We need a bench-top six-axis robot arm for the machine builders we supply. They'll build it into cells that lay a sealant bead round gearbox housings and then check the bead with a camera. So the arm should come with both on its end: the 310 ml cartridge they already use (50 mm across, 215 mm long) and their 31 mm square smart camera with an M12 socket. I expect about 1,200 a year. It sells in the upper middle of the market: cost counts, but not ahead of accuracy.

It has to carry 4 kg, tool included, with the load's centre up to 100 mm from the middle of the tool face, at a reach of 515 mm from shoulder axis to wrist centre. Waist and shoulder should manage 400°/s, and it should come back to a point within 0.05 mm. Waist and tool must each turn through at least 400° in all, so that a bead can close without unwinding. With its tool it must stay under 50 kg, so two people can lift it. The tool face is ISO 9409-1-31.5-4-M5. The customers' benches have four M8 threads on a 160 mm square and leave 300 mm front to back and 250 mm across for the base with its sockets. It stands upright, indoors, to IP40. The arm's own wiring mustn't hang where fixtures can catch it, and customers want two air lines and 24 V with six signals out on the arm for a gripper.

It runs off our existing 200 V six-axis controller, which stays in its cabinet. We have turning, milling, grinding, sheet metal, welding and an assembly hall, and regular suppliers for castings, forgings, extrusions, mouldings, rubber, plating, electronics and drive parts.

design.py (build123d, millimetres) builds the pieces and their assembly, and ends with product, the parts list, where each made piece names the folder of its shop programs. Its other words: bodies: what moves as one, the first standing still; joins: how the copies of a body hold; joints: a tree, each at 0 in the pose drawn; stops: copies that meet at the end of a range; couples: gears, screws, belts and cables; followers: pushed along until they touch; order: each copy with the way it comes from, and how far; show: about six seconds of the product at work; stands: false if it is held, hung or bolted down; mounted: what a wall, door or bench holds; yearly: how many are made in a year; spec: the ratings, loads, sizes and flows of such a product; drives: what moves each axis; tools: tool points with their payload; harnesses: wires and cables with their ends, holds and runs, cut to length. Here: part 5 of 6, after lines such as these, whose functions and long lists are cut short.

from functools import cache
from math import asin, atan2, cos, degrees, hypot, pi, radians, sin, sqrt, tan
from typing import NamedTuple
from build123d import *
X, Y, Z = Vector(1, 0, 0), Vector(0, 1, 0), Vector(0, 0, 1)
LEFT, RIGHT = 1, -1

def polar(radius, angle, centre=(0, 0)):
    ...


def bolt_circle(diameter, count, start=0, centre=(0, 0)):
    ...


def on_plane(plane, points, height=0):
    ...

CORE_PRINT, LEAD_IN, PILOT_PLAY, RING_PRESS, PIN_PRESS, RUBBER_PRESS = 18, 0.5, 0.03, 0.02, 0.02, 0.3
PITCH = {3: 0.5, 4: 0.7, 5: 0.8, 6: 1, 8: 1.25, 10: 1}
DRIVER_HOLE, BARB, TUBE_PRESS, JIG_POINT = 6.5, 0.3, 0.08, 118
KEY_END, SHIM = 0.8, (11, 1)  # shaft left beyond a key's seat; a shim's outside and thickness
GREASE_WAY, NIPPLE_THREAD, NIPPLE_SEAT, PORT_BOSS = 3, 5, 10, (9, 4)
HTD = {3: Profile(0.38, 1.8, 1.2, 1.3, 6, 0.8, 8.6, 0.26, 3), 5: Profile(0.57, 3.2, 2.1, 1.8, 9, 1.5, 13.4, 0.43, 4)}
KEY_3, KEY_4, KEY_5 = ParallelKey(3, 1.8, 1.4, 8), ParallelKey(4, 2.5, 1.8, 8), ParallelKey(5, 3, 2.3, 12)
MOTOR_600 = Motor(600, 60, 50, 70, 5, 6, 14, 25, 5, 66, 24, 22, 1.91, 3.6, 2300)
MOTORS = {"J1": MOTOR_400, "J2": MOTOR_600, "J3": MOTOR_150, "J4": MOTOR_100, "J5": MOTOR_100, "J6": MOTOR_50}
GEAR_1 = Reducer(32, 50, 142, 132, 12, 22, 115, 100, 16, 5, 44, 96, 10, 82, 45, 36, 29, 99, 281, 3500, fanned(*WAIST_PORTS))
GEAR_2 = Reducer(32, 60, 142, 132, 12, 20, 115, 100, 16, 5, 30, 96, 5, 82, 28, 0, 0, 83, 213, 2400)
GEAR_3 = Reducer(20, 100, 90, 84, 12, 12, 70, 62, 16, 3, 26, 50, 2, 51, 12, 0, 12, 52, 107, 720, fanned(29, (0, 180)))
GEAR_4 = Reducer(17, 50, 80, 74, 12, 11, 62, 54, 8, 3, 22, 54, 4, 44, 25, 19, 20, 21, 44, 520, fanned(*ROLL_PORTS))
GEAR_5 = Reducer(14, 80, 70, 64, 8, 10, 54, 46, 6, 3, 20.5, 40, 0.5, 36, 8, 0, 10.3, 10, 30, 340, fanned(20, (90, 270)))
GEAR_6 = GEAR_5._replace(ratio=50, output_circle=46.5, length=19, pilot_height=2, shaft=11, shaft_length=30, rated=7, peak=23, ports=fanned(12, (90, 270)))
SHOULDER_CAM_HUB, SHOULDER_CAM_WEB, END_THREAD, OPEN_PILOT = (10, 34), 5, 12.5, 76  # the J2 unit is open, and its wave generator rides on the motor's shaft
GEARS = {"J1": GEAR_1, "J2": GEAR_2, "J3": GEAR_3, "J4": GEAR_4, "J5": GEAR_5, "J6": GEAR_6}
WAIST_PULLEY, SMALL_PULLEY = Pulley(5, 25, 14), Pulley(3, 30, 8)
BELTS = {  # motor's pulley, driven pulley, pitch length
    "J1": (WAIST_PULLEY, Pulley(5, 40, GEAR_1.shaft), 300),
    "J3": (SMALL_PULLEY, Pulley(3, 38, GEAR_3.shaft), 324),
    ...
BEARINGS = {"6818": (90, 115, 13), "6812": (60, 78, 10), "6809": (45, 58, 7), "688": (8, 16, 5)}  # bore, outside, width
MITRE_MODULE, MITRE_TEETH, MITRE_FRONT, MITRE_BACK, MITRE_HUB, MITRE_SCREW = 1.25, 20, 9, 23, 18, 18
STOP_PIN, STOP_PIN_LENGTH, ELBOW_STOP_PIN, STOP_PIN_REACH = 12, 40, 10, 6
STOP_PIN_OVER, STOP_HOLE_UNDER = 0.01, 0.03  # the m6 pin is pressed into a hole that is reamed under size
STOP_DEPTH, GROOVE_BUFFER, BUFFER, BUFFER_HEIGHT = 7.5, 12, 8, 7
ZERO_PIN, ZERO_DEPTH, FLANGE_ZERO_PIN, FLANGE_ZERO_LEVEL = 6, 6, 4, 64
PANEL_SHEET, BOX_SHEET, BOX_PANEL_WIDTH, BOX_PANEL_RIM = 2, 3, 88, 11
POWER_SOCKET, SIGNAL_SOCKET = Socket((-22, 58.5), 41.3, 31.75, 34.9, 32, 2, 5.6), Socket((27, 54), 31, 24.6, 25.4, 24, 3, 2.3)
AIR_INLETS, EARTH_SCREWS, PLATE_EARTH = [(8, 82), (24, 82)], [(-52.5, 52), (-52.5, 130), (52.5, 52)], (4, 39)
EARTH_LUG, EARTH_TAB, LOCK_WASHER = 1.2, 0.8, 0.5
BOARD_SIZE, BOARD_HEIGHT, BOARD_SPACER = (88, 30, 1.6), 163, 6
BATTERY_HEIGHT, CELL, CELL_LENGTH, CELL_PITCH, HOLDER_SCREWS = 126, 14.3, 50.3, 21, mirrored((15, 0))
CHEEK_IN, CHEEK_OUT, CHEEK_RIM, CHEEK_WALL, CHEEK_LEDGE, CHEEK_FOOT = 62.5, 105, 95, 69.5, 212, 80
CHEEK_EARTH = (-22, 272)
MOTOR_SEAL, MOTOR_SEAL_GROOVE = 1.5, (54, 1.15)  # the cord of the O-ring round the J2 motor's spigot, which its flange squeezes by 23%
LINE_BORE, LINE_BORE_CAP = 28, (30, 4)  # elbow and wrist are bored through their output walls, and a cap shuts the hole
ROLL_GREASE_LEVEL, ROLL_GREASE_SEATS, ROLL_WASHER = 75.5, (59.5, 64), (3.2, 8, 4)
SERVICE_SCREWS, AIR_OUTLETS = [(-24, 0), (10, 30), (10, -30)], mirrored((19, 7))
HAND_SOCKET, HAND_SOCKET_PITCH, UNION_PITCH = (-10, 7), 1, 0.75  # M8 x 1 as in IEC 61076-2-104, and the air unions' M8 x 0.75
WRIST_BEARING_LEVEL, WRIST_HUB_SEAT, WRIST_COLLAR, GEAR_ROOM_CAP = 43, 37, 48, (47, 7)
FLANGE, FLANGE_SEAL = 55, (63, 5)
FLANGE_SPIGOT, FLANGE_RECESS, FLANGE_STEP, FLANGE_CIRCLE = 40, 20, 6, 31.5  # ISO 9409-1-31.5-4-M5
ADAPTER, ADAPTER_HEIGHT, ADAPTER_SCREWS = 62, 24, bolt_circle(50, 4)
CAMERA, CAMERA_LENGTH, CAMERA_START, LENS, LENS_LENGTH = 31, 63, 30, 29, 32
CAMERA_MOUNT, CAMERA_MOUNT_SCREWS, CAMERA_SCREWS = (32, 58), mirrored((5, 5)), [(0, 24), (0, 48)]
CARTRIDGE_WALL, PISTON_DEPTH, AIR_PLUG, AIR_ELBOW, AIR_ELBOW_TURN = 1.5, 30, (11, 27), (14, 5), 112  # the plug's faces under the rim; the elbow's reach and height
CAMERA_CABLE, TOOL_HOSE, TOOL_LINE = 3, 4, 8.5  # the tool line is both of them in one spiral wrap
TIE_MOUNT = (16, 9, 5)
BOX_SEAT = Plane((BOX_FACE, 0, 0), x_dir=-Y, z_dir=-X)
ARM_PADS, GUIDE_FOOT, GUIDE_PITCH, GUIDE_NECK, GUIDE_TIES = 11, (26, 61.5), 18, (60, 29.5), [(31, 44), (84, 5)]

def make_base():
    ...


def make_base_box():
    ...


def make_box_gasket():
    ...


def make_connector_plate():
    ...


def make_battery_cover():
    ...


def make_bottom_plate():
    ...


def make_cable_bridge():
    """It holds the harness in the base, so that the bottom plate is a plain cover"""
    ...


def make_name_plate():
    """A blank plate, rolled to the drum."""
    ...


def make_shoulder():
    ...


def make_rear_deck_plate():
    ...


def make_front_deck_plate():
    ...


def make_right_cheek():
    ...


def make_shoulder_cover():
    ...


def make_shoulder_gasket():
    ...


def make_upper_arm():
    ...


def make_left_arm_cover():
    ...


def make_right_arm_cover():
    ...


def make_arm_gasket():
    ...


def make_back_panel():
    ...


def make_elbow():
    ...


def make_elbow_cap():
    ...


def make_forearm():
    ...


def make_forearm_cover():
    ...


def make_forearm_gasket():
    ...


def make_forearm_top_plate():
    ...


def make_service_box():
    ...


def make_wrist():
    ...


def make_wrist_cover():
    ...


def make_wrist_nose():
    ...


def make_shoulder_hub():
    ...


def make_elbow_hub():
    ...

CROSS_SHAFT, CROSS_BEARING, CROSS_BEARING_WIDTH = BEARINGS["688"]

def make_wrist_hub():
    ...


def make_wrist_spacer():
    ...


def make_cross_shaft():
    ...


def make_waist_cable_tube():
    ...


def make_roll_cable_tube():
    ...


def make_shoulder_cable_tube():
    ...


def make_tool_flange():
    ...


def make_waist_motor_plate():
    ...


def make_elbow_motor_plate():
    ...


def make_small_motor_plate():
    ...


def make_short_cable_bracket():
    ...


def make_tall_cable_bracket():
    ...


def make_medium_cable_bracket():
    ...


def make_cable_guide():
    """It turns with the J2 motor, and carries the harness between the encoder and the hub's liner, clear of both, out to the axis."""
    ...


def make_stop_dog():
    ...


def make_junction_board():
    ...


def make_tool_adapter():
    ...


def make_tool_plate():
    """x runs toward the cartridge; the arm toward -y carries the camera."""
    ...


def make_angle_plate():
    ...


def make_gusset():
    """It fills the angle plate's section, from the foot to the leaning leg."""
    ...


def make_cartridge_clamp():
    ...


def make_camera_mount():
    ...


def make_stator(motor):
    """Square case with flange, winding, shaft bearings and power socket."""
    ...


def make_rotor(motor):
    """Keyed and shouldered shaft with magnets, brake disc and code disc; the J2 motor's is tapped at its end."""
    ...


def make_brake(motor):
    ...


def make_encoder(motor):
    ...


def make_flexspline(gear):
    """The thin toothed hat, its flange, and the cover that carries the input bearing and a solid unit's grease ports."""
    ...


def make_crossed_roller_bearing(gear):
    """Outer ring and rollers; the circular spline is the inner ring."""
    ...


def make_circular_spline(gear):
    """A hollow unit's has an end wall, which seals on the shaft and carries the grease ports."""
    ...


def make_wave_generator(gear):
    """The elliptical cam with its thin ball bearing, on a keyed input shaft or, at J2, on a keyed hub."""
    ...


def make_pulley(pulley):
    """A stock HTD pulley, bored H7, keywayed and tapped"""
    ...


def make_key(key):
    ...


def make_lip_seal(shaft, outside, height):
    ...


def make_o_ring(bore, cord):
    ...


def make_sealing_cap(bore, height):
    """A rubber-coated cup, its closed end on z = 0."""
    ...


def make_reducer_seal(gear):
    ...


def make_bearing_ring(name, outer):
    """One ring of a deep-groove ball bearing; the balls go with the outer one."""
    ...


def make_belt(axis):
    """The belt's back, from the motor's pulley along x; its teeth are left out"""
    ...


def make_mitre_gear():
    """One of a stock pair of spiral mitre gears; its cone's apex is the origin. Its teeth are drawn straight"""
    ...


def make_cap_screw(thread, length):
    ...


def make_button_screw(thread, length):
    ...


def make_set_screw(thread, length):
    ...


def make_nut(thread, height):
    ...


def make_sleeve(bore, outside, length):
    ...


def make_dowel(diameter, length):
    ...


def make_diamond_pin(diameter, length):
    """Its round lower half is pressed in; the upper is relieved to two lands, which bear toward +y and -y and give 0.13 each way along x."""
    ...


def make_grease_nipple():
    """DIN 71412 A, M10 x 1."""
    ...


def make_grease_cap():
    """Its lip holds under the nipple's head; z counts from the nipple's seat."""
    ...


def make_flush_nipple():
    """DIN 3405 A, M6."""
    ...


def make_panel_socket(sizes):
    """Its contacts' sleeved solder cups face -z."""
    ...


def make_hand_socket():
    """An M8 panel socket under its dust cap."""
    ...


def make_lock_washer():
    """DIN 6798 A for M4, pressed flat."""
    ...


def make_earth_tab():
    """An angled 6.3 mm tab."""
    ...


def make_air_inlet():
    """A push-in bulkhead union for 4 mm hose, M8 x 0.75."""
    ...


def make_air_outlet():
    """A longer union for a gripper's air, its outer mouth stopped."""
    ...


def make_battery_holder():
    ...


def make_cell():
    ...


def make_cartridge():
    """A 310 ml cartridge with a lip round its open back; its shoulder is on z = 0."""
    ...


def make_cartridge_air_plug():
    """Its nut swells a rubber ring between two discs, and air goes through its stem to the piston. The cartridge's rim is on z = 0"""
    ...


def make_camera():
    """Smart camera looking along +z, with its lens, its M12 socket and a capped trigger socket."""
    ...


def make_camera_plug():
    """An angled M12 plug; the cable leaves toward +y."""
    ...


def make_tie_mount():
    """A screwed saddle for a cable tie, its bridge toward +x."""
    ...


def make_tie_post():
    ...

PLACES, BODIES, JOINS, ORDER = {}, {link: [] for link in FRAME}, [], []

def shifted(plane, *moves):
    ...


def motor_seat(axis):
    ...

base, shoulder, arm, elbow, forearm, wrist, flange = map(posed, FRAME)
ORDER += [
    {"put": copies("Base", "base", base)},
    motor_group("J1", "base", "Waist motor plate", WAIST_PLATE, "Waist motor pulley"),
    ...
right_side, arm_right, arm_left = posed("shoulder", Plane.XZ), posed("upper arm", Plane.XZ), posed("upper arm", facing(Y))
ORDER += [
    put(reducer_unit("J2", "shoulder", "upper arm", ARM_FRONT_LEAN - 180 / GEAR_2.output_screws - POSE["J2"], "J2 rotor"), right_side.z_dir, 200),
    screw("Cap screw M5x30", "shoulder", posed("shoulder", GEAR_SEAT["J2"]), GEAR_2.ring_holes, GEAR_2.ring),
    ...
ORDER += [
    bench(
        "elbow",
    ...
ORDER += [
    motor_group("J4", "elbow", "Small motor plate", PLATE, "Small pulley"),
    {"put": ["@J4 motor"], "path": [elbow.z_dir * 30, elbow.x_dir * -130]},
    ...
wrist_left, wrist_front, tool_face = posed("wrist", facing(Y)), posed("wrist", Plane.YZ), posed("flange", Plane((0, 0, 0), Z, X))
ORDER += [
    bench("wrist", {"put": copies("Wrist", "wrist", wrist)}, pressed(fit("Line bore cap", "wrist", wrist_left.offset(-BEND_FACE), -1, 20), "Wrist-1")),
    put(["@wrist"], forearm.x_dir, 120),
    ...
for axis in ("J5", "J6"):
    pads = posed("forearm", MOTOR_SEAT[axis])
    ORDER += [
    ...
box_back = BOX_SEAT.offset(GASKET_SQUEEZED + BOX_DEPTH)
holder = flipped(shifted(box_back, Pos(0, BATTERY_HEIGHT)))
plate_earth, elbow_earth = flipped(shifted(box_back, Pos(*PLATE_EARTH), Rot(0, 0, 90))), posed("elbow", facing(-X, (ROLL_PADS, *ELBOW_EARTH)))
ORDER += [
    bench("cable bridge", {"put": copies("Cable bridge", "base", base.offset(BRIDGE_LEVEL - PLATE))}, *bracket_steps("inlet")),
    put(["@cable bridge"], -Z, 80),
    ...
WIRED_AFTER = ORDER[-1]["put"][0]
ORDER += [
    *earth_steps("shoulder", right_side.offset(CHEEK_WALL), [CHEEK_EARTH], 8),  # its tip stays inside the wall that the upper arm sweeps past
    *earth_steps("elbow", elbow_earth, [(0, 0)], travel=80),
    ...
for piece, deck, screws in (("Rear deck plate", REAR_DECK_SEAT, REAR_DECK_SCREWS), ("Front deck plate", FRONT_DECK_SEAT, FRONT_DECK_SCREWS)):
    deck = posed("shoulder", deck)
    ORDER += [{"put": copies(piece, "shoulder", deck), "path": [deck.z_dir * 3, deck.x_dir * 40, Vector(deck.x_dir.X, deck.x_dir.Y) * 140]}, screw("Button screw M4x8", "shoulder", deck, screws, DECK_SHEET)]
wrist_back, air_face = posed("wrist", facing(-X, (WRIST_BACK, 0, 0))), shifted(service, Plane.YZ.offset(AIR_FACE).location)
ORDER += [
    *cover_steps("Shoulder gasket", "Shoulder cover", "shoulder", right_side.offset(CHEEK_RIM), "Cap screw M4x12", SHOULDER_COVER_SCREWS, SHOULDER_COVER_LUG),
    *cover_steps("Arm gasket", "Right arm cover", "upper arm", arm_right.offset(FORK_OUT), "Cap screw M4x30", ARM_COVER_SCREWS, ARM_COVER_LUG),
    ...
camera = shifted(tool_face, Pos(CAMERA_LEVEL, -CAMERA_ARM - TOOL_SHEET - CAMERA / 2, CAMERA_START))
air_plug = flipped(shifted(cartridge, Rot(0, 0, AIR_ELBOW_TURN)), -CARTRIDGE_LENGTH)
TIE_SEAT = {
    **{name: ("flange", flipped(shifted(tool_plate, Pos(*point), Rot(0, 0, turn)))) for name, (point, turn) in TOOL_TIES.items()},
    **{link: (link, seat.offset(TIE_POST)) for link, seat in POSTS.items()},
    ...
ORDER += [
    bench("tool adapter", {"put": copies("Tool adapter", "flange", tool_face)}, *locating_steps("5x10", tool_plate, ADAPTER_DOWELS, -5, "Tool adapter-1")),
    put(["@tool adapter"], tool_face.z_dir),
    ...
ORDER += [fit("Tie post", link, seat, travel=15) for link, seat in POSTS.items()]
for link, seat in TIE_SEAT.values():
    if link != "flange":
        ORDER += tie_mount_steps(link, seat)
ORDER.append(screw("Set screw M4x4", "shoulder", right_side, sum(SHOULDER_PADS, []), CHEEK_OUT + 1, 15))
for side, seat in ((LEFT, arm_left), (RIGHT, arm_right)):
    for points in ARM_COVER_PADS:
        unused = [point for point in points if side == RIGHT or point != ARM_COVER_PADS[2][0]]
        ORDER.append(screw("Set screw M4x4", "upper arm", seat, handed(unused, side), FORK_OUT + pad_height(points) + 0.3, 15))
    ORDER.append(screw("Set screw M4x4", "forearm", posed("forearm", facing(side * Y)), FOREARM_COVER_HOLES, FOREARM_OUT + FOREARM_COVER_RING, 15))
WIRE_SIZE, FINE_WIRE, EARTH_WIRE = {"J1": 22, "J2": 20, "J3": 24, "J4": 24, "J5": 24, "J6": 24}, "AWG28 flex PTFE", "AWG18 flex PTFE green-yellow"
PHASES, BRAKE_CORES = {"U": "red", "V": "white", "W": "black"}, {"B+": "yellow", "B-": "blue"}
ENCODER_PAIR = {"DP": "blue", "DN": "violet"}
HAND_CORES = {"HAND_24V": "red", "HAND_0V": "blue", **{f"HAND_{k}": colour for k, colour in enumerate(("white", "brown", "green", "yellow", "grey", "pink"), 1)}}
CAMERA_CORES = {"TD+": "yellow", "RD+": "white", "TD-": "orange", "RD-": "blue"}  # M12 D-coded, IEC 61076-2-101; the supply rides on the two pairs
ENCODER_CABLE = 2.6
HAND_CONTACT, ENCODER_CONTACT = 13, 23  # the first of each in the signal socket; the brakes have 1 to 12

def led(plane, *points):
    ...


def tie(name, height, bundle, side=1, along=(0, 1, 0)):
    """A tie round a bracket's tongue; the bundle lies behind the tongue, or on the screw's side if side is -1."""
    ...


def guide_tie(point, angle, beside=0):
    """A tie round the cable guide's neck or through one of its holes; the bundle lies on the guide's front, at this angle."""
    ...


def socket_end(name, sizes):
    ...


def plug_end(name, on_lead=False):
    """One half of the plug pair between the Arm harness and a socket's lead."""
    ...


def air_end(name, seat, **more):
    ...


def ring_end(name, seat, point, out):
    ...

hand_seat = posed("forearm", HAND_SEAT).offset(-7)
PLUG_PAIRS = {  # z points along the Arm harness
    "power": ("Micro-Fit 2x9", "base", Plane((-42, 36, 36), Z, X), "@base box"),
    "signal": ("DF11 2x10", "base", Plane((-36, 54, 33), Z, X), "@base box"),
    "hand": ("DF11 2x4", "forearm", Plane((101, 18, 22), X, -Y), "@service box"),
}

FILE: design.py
ENDS = {
    **{name: plug_end(name) for name in PLUG_PAIRS},
    "bond": ring_end("Base-1", BOX_SEAT, EARTH_SCREWS[1], -Z),
    "earths": {"by": "splice", "at": (-54, 47, 86), "along": (1, 0, -1)},
    "shoulder earth": ring_end("Right cheek-1", right_side.offset(CHEEK_WALL), CHEEK_EARTH, -Z),
    "elbow earth": ring_end("Elbow-1", elbow_earth, (0, 0), elbow.y_dir),
}
WIRES = [["PE", *ends, EARTH_WIRE] for ends in (("bond.1", "earths.1"), ("earths.1", "shoulder earth.1"), ("earths.1", "elbow earth.1"))]
WIRES += [[net, f"signal.{HAND_CONTACT + k}", f"hand.{k + 1}", f"{FINE_WIRE} {colour}", 0.5 if k < 2 else 0.1] for k, (net, colour) in enumerate(HAND_CORES.items())]
CABLES = []
for k, (axis, motor) in enumerate(MOTORS.items()):
    seat, size = motor_seat(axis), f"AWG{WIRE_SIZE[axis]} flex PTFE"
    ENDS[f"{axis} motor"] = {"on": f"{axis} stator-1", "by": "Micro-Fit 2x3", "at": seat.from_local_coords(motor.power_socket), "out": -seat.z_dir, "row": seat.x_dir}
    ENDS[f"{axis} encoder"] = {"on": f"{axis} encoder-1", "by": "JST GH 6", "at": seat.from_local_coords(motor.encoder_socket), "out": seat.z_dir, "row": seat.x_dir, "keyed": "numbered sleeves"}
    ENDS[f"{axis} board"] = {"board": "Junction board-1", "ref": axis, "keyed": "numbered sleeves and stepped lengths"}
    WIRES += [[f"{axis}_{core}", f"power.{3 * k + pin}", f"{axis} motor.{pin}", f"{size} {colour}", motor.amps] for pin, (core, colour) in enumerate(PHASES.items(), 1)]
    WIRES.append(["PE", "earths.1", f"{axis} motor.4", f"{size} green-yellow"])
    WIRES += [[f"{axis}_{core}", f"signal.{2 * k + pin}", f"{axis} motor.{4 + pin}", f"{FINE_WIRE} {colour}", 0.3] for pin, (core, colour) in enumerate(BRAKE_CORES.items(), 1)]
    cores = [("+5V", "red", 0.08), ("GND", "black", 0.08), *[(f"{axis}_{line}", colour, 0.01) for line, colour in ENCODER_PAIR.items()], ("VBAT", "orange", 0.01), ("SCREEN", "screen", 0)]
    cores = [[net, str(pin), str(pin), colour, amps] for pin, (net, colour, amps) in enumerate(cores, 1)]
    CABLES.append({"kind": "3x2x0.05 screened PTFE robot cable", "d": ENCODER_CABLE, "from": f"{axis} board", "to": f"{axis} encoder", "cores": cores})
for k, (inlet, outlet) in enumerate(zip(AIR_INLETS, AIR_OUTLETS), 1):
    ENDS[f"air in {k}"] = air_end(f"Air inlet-{k}", shifted(box_back, Pos(*inlet, BOX_SHEET)), after="@base box")
    ENDS[f"air out {k}"] = air_end(f"Air outlet-{k}", shifted(air_face, Pos(*outlet)))
    CABLES.append({"kind": "PU hose 4x2.5", "d": 4, "from": f"air in {k}", "to": f"air out {k}"})


def sleeved(*via):
    return {"via": list(via), "cover": "braid"}


def lead_wires(name):
    """A lead takes each wire of the Arm harness on from its plug to the socket's contact of the same number."""
    pins = [(end.split(".")[1], wire) for wire in WIRES for end in wire[1:3] if end.startswith(f"{name}.")]
    return [[net, f"socket.{pin}", f"plug.{pin}", *rest] for pin, (net, _, _, *rest) in pins]


HOLDS = {
    "fan": {"at": (-106, 38, 122), "along": -Z},
    "inlet": tie("inlet", 44, 17, -1),
    "over waist": tie("over waist", 18, 14),
    "cheek": tie("cheek", 18, 14),
    "axis": guide_tie(GUIDE_TIES[1], 100),
    "bore": guide_tie(GUIDE_NECK, 172, 3.5),
    "hub": guide_tie(GUIDE_TIES[0], 155, 8),
    "arm": tie("arm", 18, 13),
    "fork": tie("fork", 18, 12),
    "elbow": tie("elbow", 41, 13, along=(-0.1, 0, 1)),
    "forearm": tie("forearm", 15, 11, along=Z),
}
RUNS = [
    # base
    *[[f"{axis} board", 40 + 11 * k, (-106, 46 - 12 * k, 150), "fan"] for k, axis in enumerate(MOTORS, 1)],
    ["fan", 150, (-98, 39, 82), (-70, 40, 64), "inlet"],
    ["power", 54, (-20, 40, 46), "inlet"],
    ["signal", 52, (-20, 52, 44), "inlet"],
    ["air in 1", 160, (-105, 4, 82), (-102, 26, 80), (-90, 38, 75), (-60, 41, 66), "inlet"],
    ["air in 2", 175, (-105, -13, 85), (-103, 24, 86), (-90, 38, 80), (-60, 41, 68), "inlet"],
    ["bond", 55, (-78, 44, 105), (-66, 43, 98), "earths"],
    ["earths", 64, (-34, 46, 66), "inlet"],
    ["inlet", 150, (-24, 40, 66), (-33, 20, 78), (-33, -20, 80), (-42, -35, 76), (-62, -35, 74), "J1 motor"],
    ["inlet", 175, (-24, 40, 66), (-32, 20, 76), (-32, -20, 78), (-42, -35, 74), (-62, -35, 62), "J1 encoder"],
    # J1: a loose coil round the axis, clear of the motor's plugs, then twisted along it
    sleeved("inlet", 570, (48, 38, 56), (68, 0, 50), (50, -44, 42), (10, -58, 36), (-20, -34, 36), (-18, 2, 44), (4, 14, 66), (4, 4, 96), (0, 0, 120), *led(shoulder, (0, 0, 200), (-1, -8, 224)), "over waist"),
    sleeved("over waist", 88, *led(shoulder, (-1, -62, 233), (-1, -81, 245)), "cheek"),
    ["cheek", 120, *led(shoulder, (-6, -88, 286), (-18, -90, 280), (-32, -86, 250), (-26, -78, 238)), "shoulder earth"],
    # J2: tied at both sides of the hub, the harness goes round with the motor; a flat coil in the right cheek takes the turn by bending
    sleeved("cheek", 335, *led(shoulder, (28, -88, 306), (52, -88, 342), (38, -88, 388), (-6, -88, 398), (-36, -88, 366), (-24, -88, 332), (4, -86, 328)), "axis"),
    sleeved("axis", 35, "bore", 34, "hub"),
    ["hub", 115, *led(arm, (6, -8, 40), (-16, -10, 38), (-33, -10, 26), (-36, -2, 6)), "J2 motor"],
    ["hub", 135, *led(arm, (8, -4, 40), (-14, 0, 38), (-34, -2, 28), (-39, -14, 10), (-36, -32, 1)), "J2 encoder"],
    sleeved("hub", 66, *led(arm, (10, -6, 46), (-3, 5, 56)), "arm"),
    ["arm", 78, *led(arm, (-6, 6, 98), (-6, -8, 120)), "J3 motor"],
    ["arm", 70, *led(arm, (-6, 2, 94), (-6, -2, 112)), "J3 encoder"],
    sleeved("arm", 140, *led(arm, (-14, 16, 92), (-28, 36, 100), (-32, 50, 122), (-31, 66, 134), (-27, 78, 150)), "fork"),
    # J3: a bow in the left cover, then through the hub
    sleeved("fork", 262, *led(arm, (-28, 80, 196), (-40, 80, 228), (-24, 78, 250), (-4, 62, 240)), *led(elbow, (-4, 42, -2), (-24, 31, -4), (-44, 28, 16), (-34, 27, 39)), "elbow"),
    ["elbow", 70, *led(elbow, (-27, 22, 44), (-31, 8, 40), (-18, 1, 34)), "J4 motor"],
    ["elbow", 110, *led(elbow, (10, 22, 44), (12, 4, 42), (-8, -6, 40), (-26, -1, 34)), "J4 encoder"],
    ["elbow", 85, *led(elbow, (6, 20, 50), (16, 12, 68), (24, 0, 74)), "elbow earth"],
    # J4: a wide loop under and round the motor, then twisted along the axis
    sleeved("elbow", 435, *led(elbow, (8, 30, 26), (13, 30, -4), (8, 18, -38), (-18, -8, -44), (-46, -30, -12), (-42, -28, 32), (-12, -10, 51)), *led(forearm, (28, 0, 0), (78, 0, -1)), "forearm"),
    ["forearm", 80, *led(forearm, (104, 2, 8), (108, 4, 26), (126, 8, 27)), "J6 motor"],
    ["forearm", 130, *led(forearm, (107, 6, 6), (111, 12, 24), (127, 4, 29)), "J6 encoder"],
    ["forearm", 145, *led(forearm, (104, -8, 8), (112, -26, 28), (148, -26, 30), (172, -6, 27)), "J5 motor"],
    ["forearm", 145, *led(forearm, (106, -8, 8), (116, -24, 28), (148, -24, 31), (174, -2, 27)), "J5 encoder"],
    ["forearm", 45, *led(forearm, (106, -1, 6), (103, 2, 19)), "hand"],
    *[["forearm", 132, *led(forearm, (107, -side * 6, -12), (108, -side * 24, -26), (116, -side * 8, -36), (122, side * 10, -46), (134, side * 18, -50)), f"air out {k}"] for k, side in enumerate((RIGHT, LEFT), 1)],
]

LINE_TIES = {
    name: {"tie": f"Tie mount-{k}", "at": seat.from_local_coords((7.5, 0, TIE_MOUNT[2] + (TOOL_HOSE if name == "hose" else TOOL_LINE) / 2 + 0.3)), "along": seat.y_dir}
    for k, (name, (_, seat)) in enumerate(TIE_SEAT.items(), 1)
}
# J6: a loose coil round the wrist's neck and the adapter, which winds up and unwinds like a clock spring
COIL_LENGTH, COIL_RADIUS, COIL_START, COIL_PITCH, COIL_ANGLES = 1020, 50, 77, 8, range(60, 1140, 60)
LINE_COIL = ["wrist", COIL_LENGTH, *led(wrist, *[(COIL_START + COIL_PITCH * angle / 360, *polar(COIL_RADIUS, angle)) for angle in COIL_ANGLES]), "tool"]
LINE_RUN = [
    # J5 and J4: a bow that stands out to the left of the forearm, long enough to lie more than half round it
    *["wrist", 520, *led(elbow, (235, 35, -95), (185, 75, -120), (165, 140, -95), (165, 180, -25), (145, 160, 55), (100, 110, 95)), "elbow"],
    # J3 and J2: a bow over each hub
    *[200, *led(arm, (20, 110, 275), (0, 108, 220)), "arm"],
    *[335, *led(shoulder, (-10, 120, 430), (-46, 122, 350), (-40, 116, 275)), "shoulder"],
    # J1: a loop that stands off the drum, clear of the bench, and winds round it either way
    *[670, *led(shoulder, (70, 118, 234), (140, 180, 200), (90, 260, 180)), (-20, 220, 180), (0, 130, 170), "base 1", 50, "base 2", 34, "tail"],
]
SIGNAL_NETS = [("+5V", "red", 0.5), ("GND", "black", 0.5), *[(f"{axis}_{line}", colour, 0.01) for axis in MOTORS for line, colour in ENCODER_PAIR.items()]]
SIGNAL_CORES = [[net, str(ENCODER_CONTACT + k), str(k + 1), colour, amps] for k, (net, colour, amps) in enumerate(SIGNAL_NETS)]
HARNESSES = [
    {"name": "Arm", "after": WIRED_AFTER, "ends": ENDS, "holds": HOLDS, "runs": RUNS, "wires": WIRES, "cables": CABLES},
    {
        "name": "Power lead",
        "after": "Power socket-1",
        "ends": {"socket": socket_end("Power socket-1", POWER_SOCKET), "plug": plug_end("power", True), "earth": {**ring_end("Base-1", BOX_SEAT, EARTH_SCREWS[0], Z), "after": "Box gasket-1"}},
        "runs": [["socket", 90, (-106, 28, 52), (-88, 36, 40), "plug"], ["socket", 110, (-112, 34, 72), (-100, 50, 70), (-86, 52, 74), "earth"]],
        "wires": [*lead_wires("power"), ["PE", "socket.19", "earth.1", EARTH_WIRE]],
    },
    {
        "name": "Hand lead",
        "after": "Hand socket-1",
        "ends": {
            "socket": {"on": "Hand socket-1", "by": "lead", "at": hand_seat.origin, "out": -hand_seat.z_dir, "pins": dict(zip("12345678", on_plane(hand_seat, [*bolt_circle(4.4, 7), (0, 0)])))},
            "plug": {**plug_end("hand", True), "fitted_in_place": True},
        },
        "runs": [["socket", 125, *led(forearm, (118, 16, -44), (112, 22, -30), (102, 32, -8), (101, 33, 14)), "plug"]],
        "wires": lead_wires("hand"),
    },
    {
        "name": "Signal lead",
        "after": "Signal socket-1",
        "ends": {"socket": socket_end("Signal socket-1", SIGNAL_SOCKET), "plug": plug_end("signal", True), "board": {"board": "Junction board-1", "ref": "J7", "after": "@base box"}},
        "runs": [
            sleeved("socket", 170, (-110, -34, 68), (-106, -36, 100), (-106, -30, 135), (-112, -8, 165), "board"),
            ["socket", 150, (-110, -22, 42), (-106, 0, 32), (-98, 28, 28), (-72, 42, 28), (-56, 48, 31), "plug"],
        ],
        "wires": [*lead_wires("signal"), ["SCREEN", "socket.37", "board.15", "AWG26 PTFE grey"]],
        "cables": [{"kind": "2x0.14 twisted pair PTFE", "d": 1.6, "from": "socket", "to": "board", "cores": SIGNAL_CORES[k : k + 2]} for k in range(0, len(SIGNAL_CORES), 2)],
    },
    {
        "name": "Plate earth",
        "after": WIRED_AFTER,
        "ends": {
            "base": ring_end("Base-1", BOX_SEAT, EARTH_SCREWS[2], Z),
            "plate": {"on": "Earth tab-1", "by": "spade 6.3", "at": plate_earth.from_local_coords((15, 0, LOCK_WASHER + 3 + EARTH_TAB / 2)), "out": plate_earth.x_dir, "row": Y},
        },
        "runs": [["base", 150, (-86, -44, 76), (-100, -42, 94), (-112, -22, 100), (-116, 0, 92), "plate"]],
        "wires": [["PE", "base.1", "plate.1", EARTH_WIRE]],
    },
    {
        "name": "Battery lead",
        "after": "@base box",
        "ends": {"cells": {"on": "Battery holder-1", "by": "lead", "at": holder.from_local_coords((20, -(CELL_PITCH + CELL + 3) / 2, 6)), "out": Z, "row": Y, "pitch": 2}, "board": {"board": "Junction board-1", "ref": "J8"}},
        "runs": [["cells", 82, (-119, -10, 158), (-113, -2, 168), (-108, -18, 173), "board"]],
        "wires": [[net, f"cells.{pin}", f"board.{pin}", f"AWG26 {colour}", 0.001] for pin, (net, colour) in enumerate((("CELL1", "red"), ("CELL2", "orange"), ("GND", "black")), 1)],
    },
    {
        "name": "Tool line",
        "ends": {
            "camera": {"on": "Camera-1", "drawn": "Camera plug-1", "by": "M12 4", "at": camera.from_local_coords((0, 32, -28)), "out": camera.y_dir},
            "cartridge": {"on": "Cartridge air plug-1", "by": "fitting", "at": air_plug.from_local_coords((AIR_ELBOW[0], 0, AIR_ELBOW[1])), "out": air_plug.x_dir},
            # Beside the foot the line goes down through the bench, to the cell's switch and the dispensing valve
            "tail": {"by": "open", "at": LINE_TIES["base 2"]["at"] - Z * 34, "out": Z},
        },
        "holds": LINE_TIES,
        "runs": [
            ["camera", 82, "tool"],
            ["cartridge", 149, *led(tool_face, (170, -32, 42)), "hose", 126, *led(tool_face, (60, -60, 17), (16, -68, 16)), "tool"],
            {"via": LINE_COIL, "cover": "grey spiral"},
            {"via": LINE_RUN, "cover": "turquoise spiral"},
        ],
        "cables": [
            {"kind": "2x2x0.08 screened twisted pair Cat5e PTFE robot cable turquoise", "d": CAMERA_CABLE, "from": "camera", "to": "tail", "cores": [[net, str(pin), str(pin), colour, 0.15] for pin, (net, colour) in enumerate(CAMERA_CORES.items(), 1)]},
            {"kind": "PU hose 4x2.5 black", "d": TOOL_HOSE, "from": "cartridge", "to": "tail"},
        ],
    },
]

if __name__ == "__main__":
    assembly = Compound(children=[
        *[place * make_base() for place in PLACES["Base"]],  # Base
        *[place * make_flexspline(GEAR_1) for place in PLACES["J1 flexspline"]],  # J1 flexspline
        *[place * make_crossed_roller_bearing(GEAR_1) for place in PLACES["J1 crossed roller bearing"]],  # J1 crossed roller bearing
        *[place * make_reducer_seal(GEAR_1) for place in PLACES["J1 lip seal"]],  # J1 lip seal
        *[place * make_circular_spline(GEAR_1) for place in PLACES["J1 circular spline"]],  # J1 circular spline
        *[place * make_wave_generator(GEAR_1) for place in PLACES["J1 wave generator"]],  # J1 wave generator
        *[place * make_pulley(BELTS["J1"][1]) for place in PLACES["J1 reducer pulley"]],  # J1 reducer pulley
        *[place * make_stator(MOTORS["J1"]) for place in PLACES["J1 stator"]],  # J1 stator
        *[place * make_brake(MOTORS["J1"]) for place in PLACES["J1 brake"]],  # J1 brake
        *[place * make_encoder(MOTORS["J1"]) for place in PLACES["J1 encoder"]],  # J1 encoder
        *[place * make_rotor(MOTORS["J1"]) for place in PLACES["J1 rotor"]],  # J1 rotor
        *[place * make_waist_motor_plate() for place in PLACES["Waist motor plate"]],  # Waist motor plate
        *[place * make_pulley(WAIST_PULLEY) for place in PLACES["Waist motor pulley"]],  # Waist motor pulley
        *[place * make_belt("J1") for place in PLACES["J1 belt"]],  # J1 belt
        *[place * make_dowel(BUFFER, BUFFER_HEIGHT) for place in PLACES["Stop buffer"]],  # Stop buffer
        *[place * make_dowel(GROOVE_BUFFER, BUFFER_HEIGHT) for place in PLACES["Large stop buffer"]],  # Large stop buffer
        *[place * make_stop_dog() for place in PLACES["Stop dog"]],  # Stop dog
        *[place * make_shoulder() for place in PLACES["Shoulder"]],  # Shoulder
        *[place * make_waist_cable_tube() for place in PLACES["Waist cable tube"]],  # Waist cable tube
        *[place * make_short_cable_bracket() for place in PLACES["Short cable bracket"]],  # Short cable bracket
        *[place * make_flexspline(GEAR_2) for place in PLACES["J2 flexspline"]],  # J2 flexspline
        *[place * make_crossed_roller_bearing(GEAR_2) for place in PLACES["J2 crossed roller bearing"]],  # J2 crossed roller bearing
        *[place * make_reducer_seal(GEAR_2) for place in PLACES["J2 lip seal"]],  # J2 lip seal

        *[place * make_circular_spline(GEAR_2) for place in PLACES["J2 circular spline"]],  # J2 circular spline
        *[place * make_wave_generator(GEAR_2) for place in PLACES["J2 wave generator"]],  # J2 wave generator
        *[place * make_upper_arm() for place in PLACES["Upper arm"]],  # Upper arm
        *[place * make_stator(MOTORS["J2"]) for place in PLACES["J2 stator"]],  # J2 stator
        *[place * make_brake(MOTORS["J2"]) for place in PLACES["J2 brake"]],  # J2 brake
        *[place * make_encoder(MOTORS["J2"]) for place in PLACES["J2 encoder"]],  # J2 encoder
        *[place * make_rotor(MOTORS["J2"]) for place in PLACES["J2 rotor"]],  # J2 rotor
        *[place * make_bearing_ring("6818", outer=True) for place in PLACES["Bearing 6818 outer"]],  # Bearing 6818 outer
        *[place * make_bearing_ring("6818", outer=False) for place in PLACES["Bearing 6818 inner"]],  # Bearing 6818 inner
        *[place * make_right_cheek() for place in PLACES["Right cheek"]],  # Right cheek
        *[place * make_shoulder_hub() for place in PLACES["Shoulder hub"]],  # Shoulder hub
        *[place * make_shoulder_cable_tube() for place in PLACES["Shoulder cable tube"]],  # Shoulder cable tube
        *[place * make_o_ring(MOTOR_600.pilot, MOTOR_SEAL) for place in PLACES["Motor O-ring"]],  # Motor O-ring
        *[place * make_grease_nipple() for place in PLACES["Grease nipple"]],  # Grease nipple
        *[place * make_grease_cap() for place in PLACES["Grease cap"]],  # Grease cap
        *[place * make_flush_nipple() for place in PLACES["Flush nipple"]],  # Flush nipple
        *[place * make_elbow() for place in PLACES["Elbow"]],  # Elbow
        *[place * make_sealing_cap(*LINE_BORE_CAP) for place in PLACES["Line bore cap"]],  # Line bore cap
        *[place * make_flexspline(GEAR_3) for place in PLACES["J3 flexspline"]],  # J3 flexspline
        *[place * make_crossed_roller_bearing(GEAR_3) for place in PLACES["J3 crossed roller bearing"]],  # J3 crossed roller bearing
        *[place * make_reducer_seal(GEAR_3) for place in PLACES["J3 lip seal"]],  # J3 lip seal
        *[place * make_circular_spline(GEAR_3) for place in PLACES["J3 circular spline"]],  # J3 circular spline
        *[place * make_wave_generator(GEAR_3) for place in PLACES["J3 wave generator"]],  # J3 wave generator
        *[place * make_pulley(BELTS["J3"][1]) for place in PLACES["J3 reducer pulley"]],  # J3 reducer pulley
        *[place * make_bearing_ring("6812", outer=True) for place in PLACES["Bearing 6812 outer"]],  # Bearing 6812 outer
        *[place * make_bearing_ring("6812", outer=False) for place in PLACES["Bearing 6812 inner"]],  # Bearing 6812 inner
        *[place * make_elbow_hub() for place in PLACES["Elbow hub"]],  # Elbow hub
        *[place * make_stator(MOTORS["J3"]) for place in PLACES["J3 stator"]],  # J3 stator
        *[place * make_brake(MOTORS["J3"]) for place in PLACES["J3 brake"]],  # J3 brake
        *[place * make_encoder(MOTORS["J3"]) for place in PLACES["J3 encoder"]],  # J3 encoder
        *[place * make_rotor(MOTORS["J3"]) for place in PLACES["J3 rotor"]],  # J3 rotor
        *[place * make_elbow_motor_plate() for place in PLACES["Elbow motor plate"]],  # Elbow motor plate
        *[place * make_pulley(SMALL_PULLEY) for place in PLACES["Small pulley"]],  # Small pulley
        *[place * make_belt("J3") for place in PLACES["J3 belt"]],  # J3 belt
        *[place * make_stator(MOTORS["J4"]) for place in PLACES["J4 stator"]],  # J4 stator
        *[place * make_brake(MOTORS["J4"]) for place in PLACES["J4 brake"]],  # J4 brake
        *[place * make_encoder(MOTORS["J4"]) for place in PLACES["J4 encoder"]],  # J4 encoder
        *[place * make_rotor(MOTORS["J4"]) for place in PLACES["J4 rotor"]],  # J4 rotor
        *[place * make_small_motor_plate() for place in PLACES["Small motor plate"]],  # Small motor plate
        *[place * make_flexspline(GEAR_4) for place in PLACES["J4 flexspline"]],  # J4 flexspline
        *[place * make_crossed_roller_bearing(GEAR_4) for place in PLACES["J4 crossed roller bearing"]],  # J4 crossed roller bearing
        *[place * make_reducer_seal(GEAR_4) for place in PLACES["J4 lip seal"]],  # J4 lip seal
        *[place * make_circular_spline(GEAR_4) for place in PLACES["J4 circular spline"]],  # J4 circular spline
        *[place * make_wave_generator(GEAR_4) for place in PLACES["J4 wave generator"]],  # J4 wave generator
        *[place * make_pulley(BELTS["J4"][1]) for place in PLACES["J4 reducer pulley"]],  # J4 reducer pulley
        *[place * make_belt("J4") for place in PLACES["J4 belt"]],  # J4 belt
        *[place * make_tall_cable_bracket() for place in PLACES["Tall cable bracket"]],  # Tall cable bracket
        *[place * make_forearm() for place in PLACES["Forearm"]],  # Forearm
        *[place * make_medium_cable_bracket() for place in PLACES["Medium cable bracket"]],  # Medium cable bracket
        *[place * make_cable_guide() for place in PLACES["Cable guide"]],  # Cable guide
        *[place * make_roll_cable_tube() for place in PLACES["Roll cable tube"]],  # Roll cable tube
        *[place * make_dowel(DRIVER_HOLE + RUBBER_PRESS, 8) for place in PLACES["Blanking plug"]],  # Blanking plug
        *[place * make_wrist() for place in PLACES["Wrist"]],  # Wrist
        *[place * make_flexspline(GEAR_5) for place in PLACES["J5 flexspline"]],  # J5 flexspline
        *[place * make_crossed_roller_bearing(GEAR_5) for place in PLACES["J5 crossed roller bearing"]],  # J5 crossed roller bearing
        *[place * make_reducer_seal(GEAR_5) for place in PLACES["J5 lip seal"]],  # J5 lip seal
        *[place * make_circular_spline(GEAR_5) for place in PLACES["J5 circular spline"]],  # J5 circular spline
        *[place * make_wave_generator(GEAR_5) for place in PLACES["J5 wave generator"]],  # J5 wave generator
        *[place * make_pulley(BELTS["J5"][1]) for place in PLACES["J5 reducer pulley"]],  # J5 reducer pulley
        *[place * make_bearing_ring("6809", outer=True) for place in PLACES["Bearing 6809 outer"]],  # Bearing 6809 outer
        *[place * make_bearing_ring("6809", outer=False) for place in PLACES["Bearing 6809 inner"]],  # Bearing 6809 inner
        *[place * make_wrist_hub() for place in PLACES["Wrist hub"]],  # Wrist hub
        *[place * make_wrist_spacer() for place in PLACES["Wrist spacer"]],  # Wrist spacer
        *[place * make_bearing_ring("688", outer=True) for place in PLACES["Bearing 688 outer"]],  # Bearing 688 outer
        *[place * make_bearing_ring("688", outer=False) for place in PLACES["Bearing 688 inner"]],  # Bearing 688 inner
        *[place * make_cross_shaft() for place in PLACES["Cross shaft"]],  # Cross shaft
        *[place * make_mitre_gear() for place in PLACES["Mitre gear"]],  # Mitre gear
        *[place * make_sleeve(CROSS_SHAFT + 0.1, *SHIM) for place in PLACES["Gear shim"]],  # Gear shim
        *[place * make_sealing_cap(*GEAR_ROOM_CAP) for place in PLACES["Gear room cap"]],  # Gear room cap
        *[place * make_flexspline(GEAR_6) for place in PLACES["J6 flexspline"]],  # J6 flexspline
        *[place * make_crossed_roller_bearing(GEAR_6) for place in PLACES["J6 crossed roller bearing"]],  # J6 crossed roller bearing
        *[place * make_reducer_seal(GEAR_6) for place in PLACES["J6 lip seal"]],  # J6 lip seal
        *[place * make_circular_spline(GEAR_6) for place in PLACES["J6 circular spline"]],  # J6 circular spline
        *[place * make_wave_generator(GEAR_6) for place in PLACES["J6 wave generator"]],  # J6 wave generator
        *[place * make_wrist_nose() for place in PLACES["Wrist nose"]],  # Wrist nose
        *[place * make_lip_seal(FLANGE, *FLANGE_SEAL) for place in PLACES["Flange seal"]],  # Flange seal
        *[place * make_tool_flange() for place in PLACES["Tool flange"]],  # Tool flange
        *[place * make_dowel(FLANGE_RECESS - 4 + 4 * RUBBER_PRESS, 4) for place in PLACES["Flange bung"]],  # Flange bung
        *[place * make_dowel(FLANGE_ZERO_PIN + RUBBER_PRESS, 4) for place in PLACES["Zero hole plug"]],  # Zero hole plug
        *[place * make_stator(MOTORS["J5"]) for place in PLACES["J5 stator"]],  # J5 stator
        *[place * make_brake(MOTORS["J5"]) for place in PLACES["J5 brake"]],  # J5 brake
        *[place * make_encoder(MOTORS["J5"]) for place in PLACES["J5 encoder"]],  # J5 encoder
        *[place * make_rotor(MOTORS["J5"]) for place in PLACES["J5 rotor"]],  # J5 rotor
        *[place * make_belt("J5") for place in PLACES["J5 belt"]],  # J5 belt
        *[place * make_stator(MOTORS["J6"]) for place in PLACES["J6 stator"]],  # J6 stator
        *[place * make_brake(MOTORS["J6"]) for place in PLACES["J6 brake"]],  # J6 brake
        *[place * make_encoder(MOTORS["J6"]) for place in PLACES["J6 encoder"]],  # J6 encoder
        *[place * make_rotor(MOTORS["J6"]) for place in PLACES["J6 rotor"]],  # J6 rotor
        *[place * make_belt("J6") for place in PLACES["J6 belt"]],  # J6 belt
        *[place * make_cable_bridge() for place in PLACES["Cable bridge"]],  # Cable bridge
        *[place * make_bottom_plate() for place in PLACES["Bottom plate"]],  # Bottom plate
        *[place * make_sleeve(3.2, 6, BOARD_SPACER) for place in PLACES["Board spacer"]],  # Board spacer
        *[place * make_junction_board() for place in PLACES["Junction board"]],  # Junction board
        *[place * make_box_gasket() for place in PLACES["Box gasket"]],  # Box gasket
        *[place * make_base_box() for place in PLACES["Base box"]],  # Base box
        *[place * make_connector_plate() for place in PLACES["Connector plate"]],  # Connector plate
        *[place * make_panel_socket(POWER_SOCKET) for place in PLACES["Power socket"]],  # Power socket
        *[place * make_panel_socket(SIGNAL_SOCKET) for place in PLACES["Signal socket"]],  # Signal socket
        *[place * make_air_inlet() for place in PLACES["Air inlet"]],  # Air inlet
        *[place * make_earth_tab() for place in PLACES["Earth tab"]],  # Earth tab
        *[place * make_battery_cover() for place in PLACES["Battery cover"]],  # Battery cover
        *[place * make_battery_holder() for place in PLACES["Battery holder"]],  # Battery holder
        *[place * make_cell() for place in PLACES["Backup cell"]],  # Backup cell
        *[place * make_name_plate() for place in PLACES["Name plate"]],  # Name plate
        *[place * make_rear_deck_plate() for place in PLACES["Rear deck plate"]],  # Rear deck plate
        *[place * make_front_deck_plate() for place in PLACES["Front deck plate"]],  # Front deck plate
        *[place * make_shoulder_gasket() for place in PLACES["Shoulder gasket"]],  # Shoulder gasket
        *[place * make_shoulder_cover() for place in PLACES["Shoulder cover"]],  # Shoulder cover
        *[place * make_arm_gasket() for place in PLACES["Arm gasket"]],  # Arm gasket
        *[place * make_right_arm_cover() for place in PLACES["Right arm cover"]],  # Right arm cover
        *[place * make_left_arm_cover() for place in PLACES["Left arm cover"]],  # Left arm cover
        *[place * make_back_panel() for place in PLACES["Back panel"]],  # Back panel
        *[place * make_elbow_cap() for place in PLACES["Elbow cap"]],  # Elbow cap
        *[place * make_forearm_gasket() for place in PLACES["Forearm gasket"]],  # Forearm gasket
        *[place * make_forearm_cover() for place in PLACES["Forearm cover"]],  # Forearm cover
        *[place * make_service_box() for place in PLACES["Service box"]],  # Service box
        *[place * make_air_outlet() for place in PLACES["Air outlet"]],  # Air outlet
        *[place * make_hand_socket() for place in PLACES["Hand socket"]],  # Hand socket
        *[place * make_forearm_top_plate() for place in PLACES["Forearm top plate"]],  # Forearm top plate
        *[place * make_wrist_cover() for place in PLACES["Wrist cover"]],  # Wrist cover
        *[place * make_tool_adapter() for place in PLACES["Tool adapter"]],  # Tool adapter
        *[place * make_tool_plate() for place in PLACES["Tool plate"]],  # Tool plate
        *[place * make_angle_plate() for place in PLACES["Angle plate"]],  # Angle plate
        *[place * make_gusset() for place in PLACES["Gusset"]],  # Gusset
        *[place * make_cartridge_clamp() for place in PLACES["Cartridge clamp"]],  # Cartridge clamp
        *[place * make_cartridge() for place in PLACES["Cartridge"]],  # Cartridge
        *[place * make_cartridge_air_plug() for place in PLACES["Cartridge air plug"]],  # Cartridge air plug
        *[place * make_camera_mount() for place in PLACES["Camera mount"]],  # Camera mount
        *[place * make_camera() for place in PLACES["Camera"]],  # Camera
        *[place * make_camera_plug() for place in PLACES["Camera plug"]],  # Camera plug
        *[place * make_tie_mount() for place in PLACES["Tie mount"]],  # Tie mount
        *[place * make_tie_post() for place in PLACES["Tie post"]],  # Tie post
        *[place * make_button_screw(3, 4) for place in PLACES["Button screw M3x4"]],  # Button screw M3x4
        *[place * make_button_screw(3, 6) for place in PLACES["Button screw M3x6"]],  # Button screw M3x6
        *[place * make_button_screw(3, 16) for place in PLACES["Button screw M3x16"]],  # Button screw M3x16
        *[place * make_button_screw(4, 6) for place in PLACES["Button screw M4x6"]],  # Button screw M4x6
        *[place * make_button_screw(4, 8) for place in PLACES["Button screw M4x8"]],  # Button screw M4x8
        *[place * make_button_screw(4, 10) for place in PLACES["Button screw M4x10"]],  # Button screw M4x10
        *[place * make_button_screw(4, 12) for place in PLACES["Button screw M4x12"]],  # Button screw M4x12
        *[place * make_cap_screw(3, 8) for place in PLACES["Cap screw M3x8"]],  # Cap screw M3x8
        *[place * make_cap_screw(3, 10) for place in PLACES["Cap screw M3x10"]],  # Cap screw M3x10
        *[place * make_cap_screw(3, 12) for place in PLACES["Cap screw M3x12"]],  # Cap screw M3x12
        *[place * make_cap_screw(3, 14) for place in PLACES["Cap screw M3x14"]],  # Cap screw M3x14
        *[place * make_cap_screw(3, 16) for place in PLACES["Cap screw M3x16"]],  # Cap screw M3x16
        *[place * make_cap_screw(3, 20) for place in PLACES["Cap screw M3x20"]],  # Cap screw M3x20
        *[place * make_cap_screw(4, 8) for place in PLACES["Cap screw M4x8"]],  # Cap screw M4x8
        *[place * make_cap_screw(4, 10) for place in PLACES["Cap screw M4x10"]],  # Cap screw M4x10
        *[place * make_cap_screw(4, 12) for place in PLACES["Cap screw M4x12"]],  # Cap screw M4x12
        *[place * make_cap_screw(4, 16) for place in PLACES["Cap screw M4x16"]],  # Cap screw M4x16
        *[place * make_cap_screw(4, 30) for place in PLACES["Cap screw M4x30"]],  # Cap screw M4x30
        *[place * make_cap_screw(5, 12) for place in PLACES["Cap screw M5x12"]],  # Cap screw M5x12
        *[place * make_cap_screw(5, 16) for place in PLACES["Cap screw M5x16"]],  # Cap screw M5x16
        *[place * make_cap_screw(5, 20) for place in PLACES["Cap screw M5x20"]],  # Cap screw M5x20
        *[place * make_cap_screw(5, 25) for place in PLACES["Cap screw M5x25"]],  # Cap screw M5x25
        *[place * make_cap_screw(5, 30) for place in PLACES["Cap screw M5x30"]],  # Cap screw M5x30
        *[place * make_cap_screw(6, 16) for place in PLACES["Cap screw M6x16"]],  # Cap screw M6x16
        *[place * make_cap_screw(6, 50) for place in PLACES["Cap screw M6x50"]],  # Cap screw M6x50
        *[place * make_cap_screw(8, 35) for place in PLACES["Cap screw M8x35"]],  # Cap screw M8x35
        *[place * make_diamond_pin(3, 10) for place in PLACES["Diamond pin 3x10"]],  # Diamond pin 3x10
        *[place * make_diamond_pin(5, 10) for place in PLACES["Diamond pin 5x10"]],  # Diamond pin 5x10
        *[place * make_dowel(3, 10) for place in PLACES["Dowel 3x10"]],  # Dowel 3x10
        *[place * make_dowel(5, 10) for place in PLACES["Dowel 5x10"]],  # Dowel 5x10
        *[place * make_dowel(ELBOW_STOP_PIN, 18) for place in PLACES["Dowel 10x18"]],  # Dowel 10x18
        *[place * make_dowel(STOP_PIN + STOP_PIN_OVER, STOP_PIN_LENGTH) for place in PLACES["Hardened dowel 12x40"]],  # Hardened dowel 12x40
        *[place * make_key(KEY_3) for place in PLACES["Key 3x3x8"]],  # Key 3x3x8
        *[place * make_key(KEY_4) for place in PLACES["Key 4x4x8"]],  # Key 4x4x8
        *[place * make_key(KEY_5) for place in PLACES["Key 5x5x12"]],  # Key 5x5x12
        *[place * make_nut(8, 6.8) for place in PLACES["Nut M8"]],  # Nut M8
        *[place * make_nut(8, 4) for place in PLACES["Union nut"]],  # Union nut
        *[place * make_set_screw(3, 3) for place in PLACES["Set screw M3x3"]],  # Set screw M3x3
        *[place * make_set_screw(3, 4) for place in PLACES["Set screw M3x4"]],  # Set screw M3x4
        *[place * make_set_screw(4, 4) for place in PLACES["Set screw M4x4"]],  # Set screw M4x4
        *[place * make_set_screw(5, 5) for place in PLACES["Set screw M5x5"]],  # Set screw M5x5
        *[place * make_set_screw(6, 5) for place in PLACES["Set screw M6x5"]],  # Set screw M6x5
        *[place * make_sleeve(8.4, 22, 2) for place in PLACES["Washer M8"]],  # Washer M8
        *[place * make_sleeve(*ROLL_WASHER) for place in PLACES["Thick washer M3"]],  # Thick washer M3
        *[place * make_lock_washer() for place in PLACES["Lock washer M4"]],  # Lock washer M4
    ])

# ================================================================ product
PAINT, CAST, BAR, STEEL = "#c6c9ce paint", "aluminium A356", "aluminium 6061-T6", "steel C45"
MADE = [  # material, finish, pieces
    (CAST, PAINT, ["Base", "Shoulder", "Right cheek", "Upper arm", "Elbow", "Forearm", "Wrist"]),
    ("aluminium A380", PAINT, ["Base box", "Shoulder cover", "Left arm cover", "Right arm cover", "Forearm cover", "Service box", "Wrist nose"]),
    ("PC-ABS V0", "#c6c9ce plastic", ["Elbow cap", "Wrist cover"]),
    ("steel DC01", PAINT, ["Connector plate", "Battery cover", "Rear deck plate", "Front deck plate", "Back panel"]),
    ("aluminium 5052-H32", PAINT, ["Forearm top plate"]),
    ("aluminium 5052-H32", "#26272b paint", ["Name plate"]),
    ("aluminium 5052-H32", "aluminium", ["Angle plate", "Gusset"]),
    ("mild steel S235", "zinc steel", ["Bottom plate", "Cable bridge", "Stop dog", "Waist motor plate", "Elbow motor plate", "Small motor plate"]),
    ("mild steel S235", "zinc steel", ["Short cable bracket", "Tall cable bracket", "Medium cable bracket", "Cable guide"]),
    (BAR, "aluminium", ["Tool adapter", "Tool plate", "Camera mount"]),
    (STEEL, "blackened steel", ["Shoulder hub", "Elbow hub", "Wrist hub", "Wrist spacer", "Cross shaft"]),
    (STEEL, "nickel", ["Tool flange"]),
    ("acetal (POM)", "white plastic", ["Waist cable tube", "Shoulder cable tube", "Roll cable tube"]),
    ("acetal (POM)", "#262626 plastic", ["Cartridge clamp"]),
    ("foam", "#6b6d70 rubber", ["Box gasket", "Shoulder gasket", "Arm gasket", "Forearm gasket"]),
    ("FR4", "green", ["Junction board"]),
]
PIECES = {name: {"folder": name.lower().replace(" ", "_"), "material": material, "finish": finish} for material, finish, names in MADE for name in names}


def thread(diameter, start, end, male=False, pitch=None):
    return {"male": male, "d": diameter, "pitch": pitch or PITCH[diameter], "from": start, "to": end}


def bought(name, finish, grams, material="steel", **more):
    return {"bought": name, "finish": finish, "material": material, "grams": round(grams, 1), **more}


for axis, motor in MOTORS.items():
    gear = GEARS[axis]
    servo = f"AC servo motor 200 V {motor.watts} W {motor.torque} N m, {motor.square} mm flange, 6500 rpm at most, with keyed shaft, oil seal, 24 V brake and absolute encoder ({axis})"
    unit = f"strain wave reducer, silk hat size {gear.size}, {gear.ratio}:1, {'sealed, with grease ports' if gear.ports else 'open, with keyed hub'} and crossed roller bearing ({axis})"
    taps = [thread(gear.screw, (x, y, gear.length), (x, y, gear.length - gear.thread_depth)) for x, y in gear.output_holes]
    PIECES |= {
        f"{axis} stator": bought(servo, "black paint", 0.52 * motor.grams),
        f"{axis} rotor": bought(servo, "steel", 0.18 * motor.grams),
        f"{axis} brake": bought(servo, "zinc steel", 0.24 * motor.grams),
        f"{axis} encoder": bought(servo, "#8c1d18 plastic", 0.06 * motor.grams, "PBT-GF30"),
        f"{axis} flexspline": bought(unit, "steel", 0.19 * gear.grams),
        f"{axis} crossed roller bearing": bought(unit, "steel", 0.21 * gear.grams),
        f"{axis} circular spline": bought(unit, "blackened steel", 0.41 * gear.grams, threads=taps),
        f"{axis} wave generator": bought(unit, "steel", 0.19 * gear.grams),
        f"{axis} lip seal": bought(unit, "black rubber", gear.output / 110, "rubber NBR"),
    }
PIECES["J2 rotor"]["threads"] = [thread(5, (0, 0, MOTOR_600.shaft_length), (0, 0, MOTOR_600.shaft_length - END_THREAD))]
for axis in ("J3", "J5"):
    PIECES[f"{axis} flexspline"]["threads"] = [thread(6, (*port, -PORT_BOSS[1]), (*port, 1.5)) for port in GEARS[axis].ports]
for name, pulley in {"Waist motor pulley": WAIST_PULLEY, "Small pulley": SMALL_PULLEY, **{f"{axis} reducer pulley": BELTS[axis][1] for axis in ("J1", "J3", "J4", "J5")}}.items():
    htd = HTD[pulley.pitch]
    grams = 0.0024 * pi * (pulley.radius**2 - pulley.bore**2 / 4) * htd.width
    taps = [thread(htd.screw, Z * htd.width / 2 + tip.z_dir * (pulley.radius - htd.depth), tip.origin) for tip in pulley.screw_tips]
    PIECES[name] = bought(f"timing pulley HTD {pulley.teeth}-{pulley.pitch}M, one rim, bore {pulley.bore} H7, with keyway and two tapped holes", "aluminium", grams, "aluminium", threads=taps)
for key in (KEY_3, KEY_4, KEY_5):
    PIECES[key.name] = bought(f"parallel key DIN 6885 A {key.size} x {key.size} x {key.length}", "steel", 0.007 * key.size**2 * key.length)
for axis, (small, _, length) in BELTS.items():
    PIECES[f"{axis} belt"] = bought(f"timing belt HTD {length}-{small.pitch}M-{HTD[small.pitch].belt}", "black rubber", length * small.pitch / 150, "rubber CR")
for name, (bore, outside, width) in BEARINGS.items():
    for ring, share in (("outer", 0.7), ("inner", 0.3)):
        PIECES[f"Bearing {name} {ring}"] = bought(f"sealed ball bearing {name}-2RS C3, {bore} x {outside} x {width}", "steel", share * (outside**2 - bore**2) * width / 260)
for kind, standard in (("Cap screw", "ISO4762"), ("Button screw", "ISO7380"), ("Set screw", "ISO4026"), ("Nut", "ISO4032"), ("Dowel", "ISO2338")):
    PIECES |= {name: {"bought": name.replace(kind, standard), "finish": "blackened steel" if kind == "Set screw" else "#7b7468 steel"} for name in PLACES if name.startswith(kind)}
camera_taps = [thread(3, (x, CAMERA / 2, z + ADAPTER_HEIGHT - CAMERA_START), (x, CAMERA / 2 - 7, z + ADAPTER_HEIGHT - CAMERA_START)) for x, z in CAMERA_SCREWS]
PIECES |= {
    "Mitre gear": bought(f"ground spiral mitre gear of a left and right pair, module {MITRE_MODULE}, {MITRE_TEETH} teeth, bore 8 with keyway", "blackened steel", 27, threads=[thread(3, (MITRE_HUB / 2, 0, MITRE_SCREW), (CROSS_SHAFT / 2 + KEY_3.in_hub, 0, MITRE_SCREW))]),
    "Gear shim": bought("shim ring 8 x 11, from 0.8 to 1.2 thick in steps of 0.05", "steel", 0.3),
    "Gear room cap": bought("bore sealing cap 47 x 7 NBR", "black rubber", 12, "rubber NBR"),
    "Line bore cap": bought("bore sealing cap 30 x 4 NBR", "black rubber", 4, "rubber NBR"),
    "Motor O-ring": {"bought": f"ORING {MOTOR_600.pilot}x{MOTOR_SEAL}", "finish": "black rubber", "material": "rubber NBR"},
    "Flange seal": bought(f"shaft lip seal {FLANGE} x {FLANGE_SEAL[0]} x {FLANGE_SEAL[1]} NBR", "black rubber", 5, "rubber NBR"),
    "Flange bung": bought("bore sealing cap 16 x 4 NBR", "black rubber", 1, "rubber NBR"),
    "Blanking plug": bought("blanking plug 6.5 x 8", "#c6c9ce rubber", 0.3, "rubber NBR"),
    "Grease nipple": bought("grease nipple DIN 71412 A M10 x 1", "zinc steel", 7, threads=[thread(10, (0, 0, 0), (0, 0, -NIPPLE_THREAD), True)]),
    "Flush nipple": bought("grease nipple DIN 3405 A M6", "zinc steel", 1.7, threads=[thread(6, (0, 0, 0), (0, 0, -NIPPLE_THREAD), True)]),
    "Grease cap": bought("grease nipple cap 14 mm", "#f09a0a rubber", 1.2, "rubber NBR"),
    "Board spacer": bought("spacer sleeve 3.2 x 6 x 6", "white plastic", 0.2, "PA6"),
    "Washer M8": bought("large washer 8.4 x 22 x 2", "zinc steel", 5),
    "Power socket": bought("circular flange socket MIL-DTL-5015 22-14, 19 solder cups, 500 V 13 A", "nickel", 60, "aluminium"),
    "Signal socket": bought("circular flange socket MIL-DTL-38999 15-35, 37 solder cups, 3 A", "nickel", 30, "aluminium"),
    "Hand socket": bought("M8 panel socket, M8 x 1 mounting thread, 8 potted leads, 30 V 1.5 A, with dust cap", "nickel", 7, "brass", threads=[thread(8, (0, 0, 0), (0, 0, -7), True, HAND_SOCKET_PITCH)]),
    "Earth tab": bought("cranked earth tab 6.3 x 0.8 for M4", "nickel", 1, "brass"),
    "Lock washer M4": bought("serrated lock washer DIN 6798 A 4.3", "zinc steel", 0.1),
    "Thick washer M3": bought("hardened washer 3.2 x 8 x 4", "blackened steel", 1.3),
    "Stop buffer": bought("urethane buffer 8 x 7, 90 Shore A", "#c6c9ce rubber", 0.4, "rubber TPU"),
    "Large stop buffer": bought("urethane buffer 12 x 7, 90 Shore A", "#c6c9ce rubber", 1, "rubber TPU"),
    "Hardened dowel 12x40": bought("hardened dowel pin DIN 6325 12 m6 x 40", "steel", 35),
    "Zero hole plug": bought("blanking plug 4 x 4", "#c6c9ce rubber", 0.1, "rubber NBR"),
    "Air inlet": bought("push-in bulkhead union for 4 mm hose, M8 x 0.75", "nickel", 6, "brass", threads=[thread(8, (0, 0, 0), (0, 0, -12), True, UNION_PITCH)]),
    "Union nut": {"bought": "ISO4035 M8x0.75", "finish": "nickel"},
    "Air outlet": bought("push-in bulkhead union for 4 mm hose, M8 x 0.75, with stopper", "black plastic", 9, "brass", threads=[thread(8, (0, 0, 0), (0, 0, -12), True, UNION_PITCH)]),
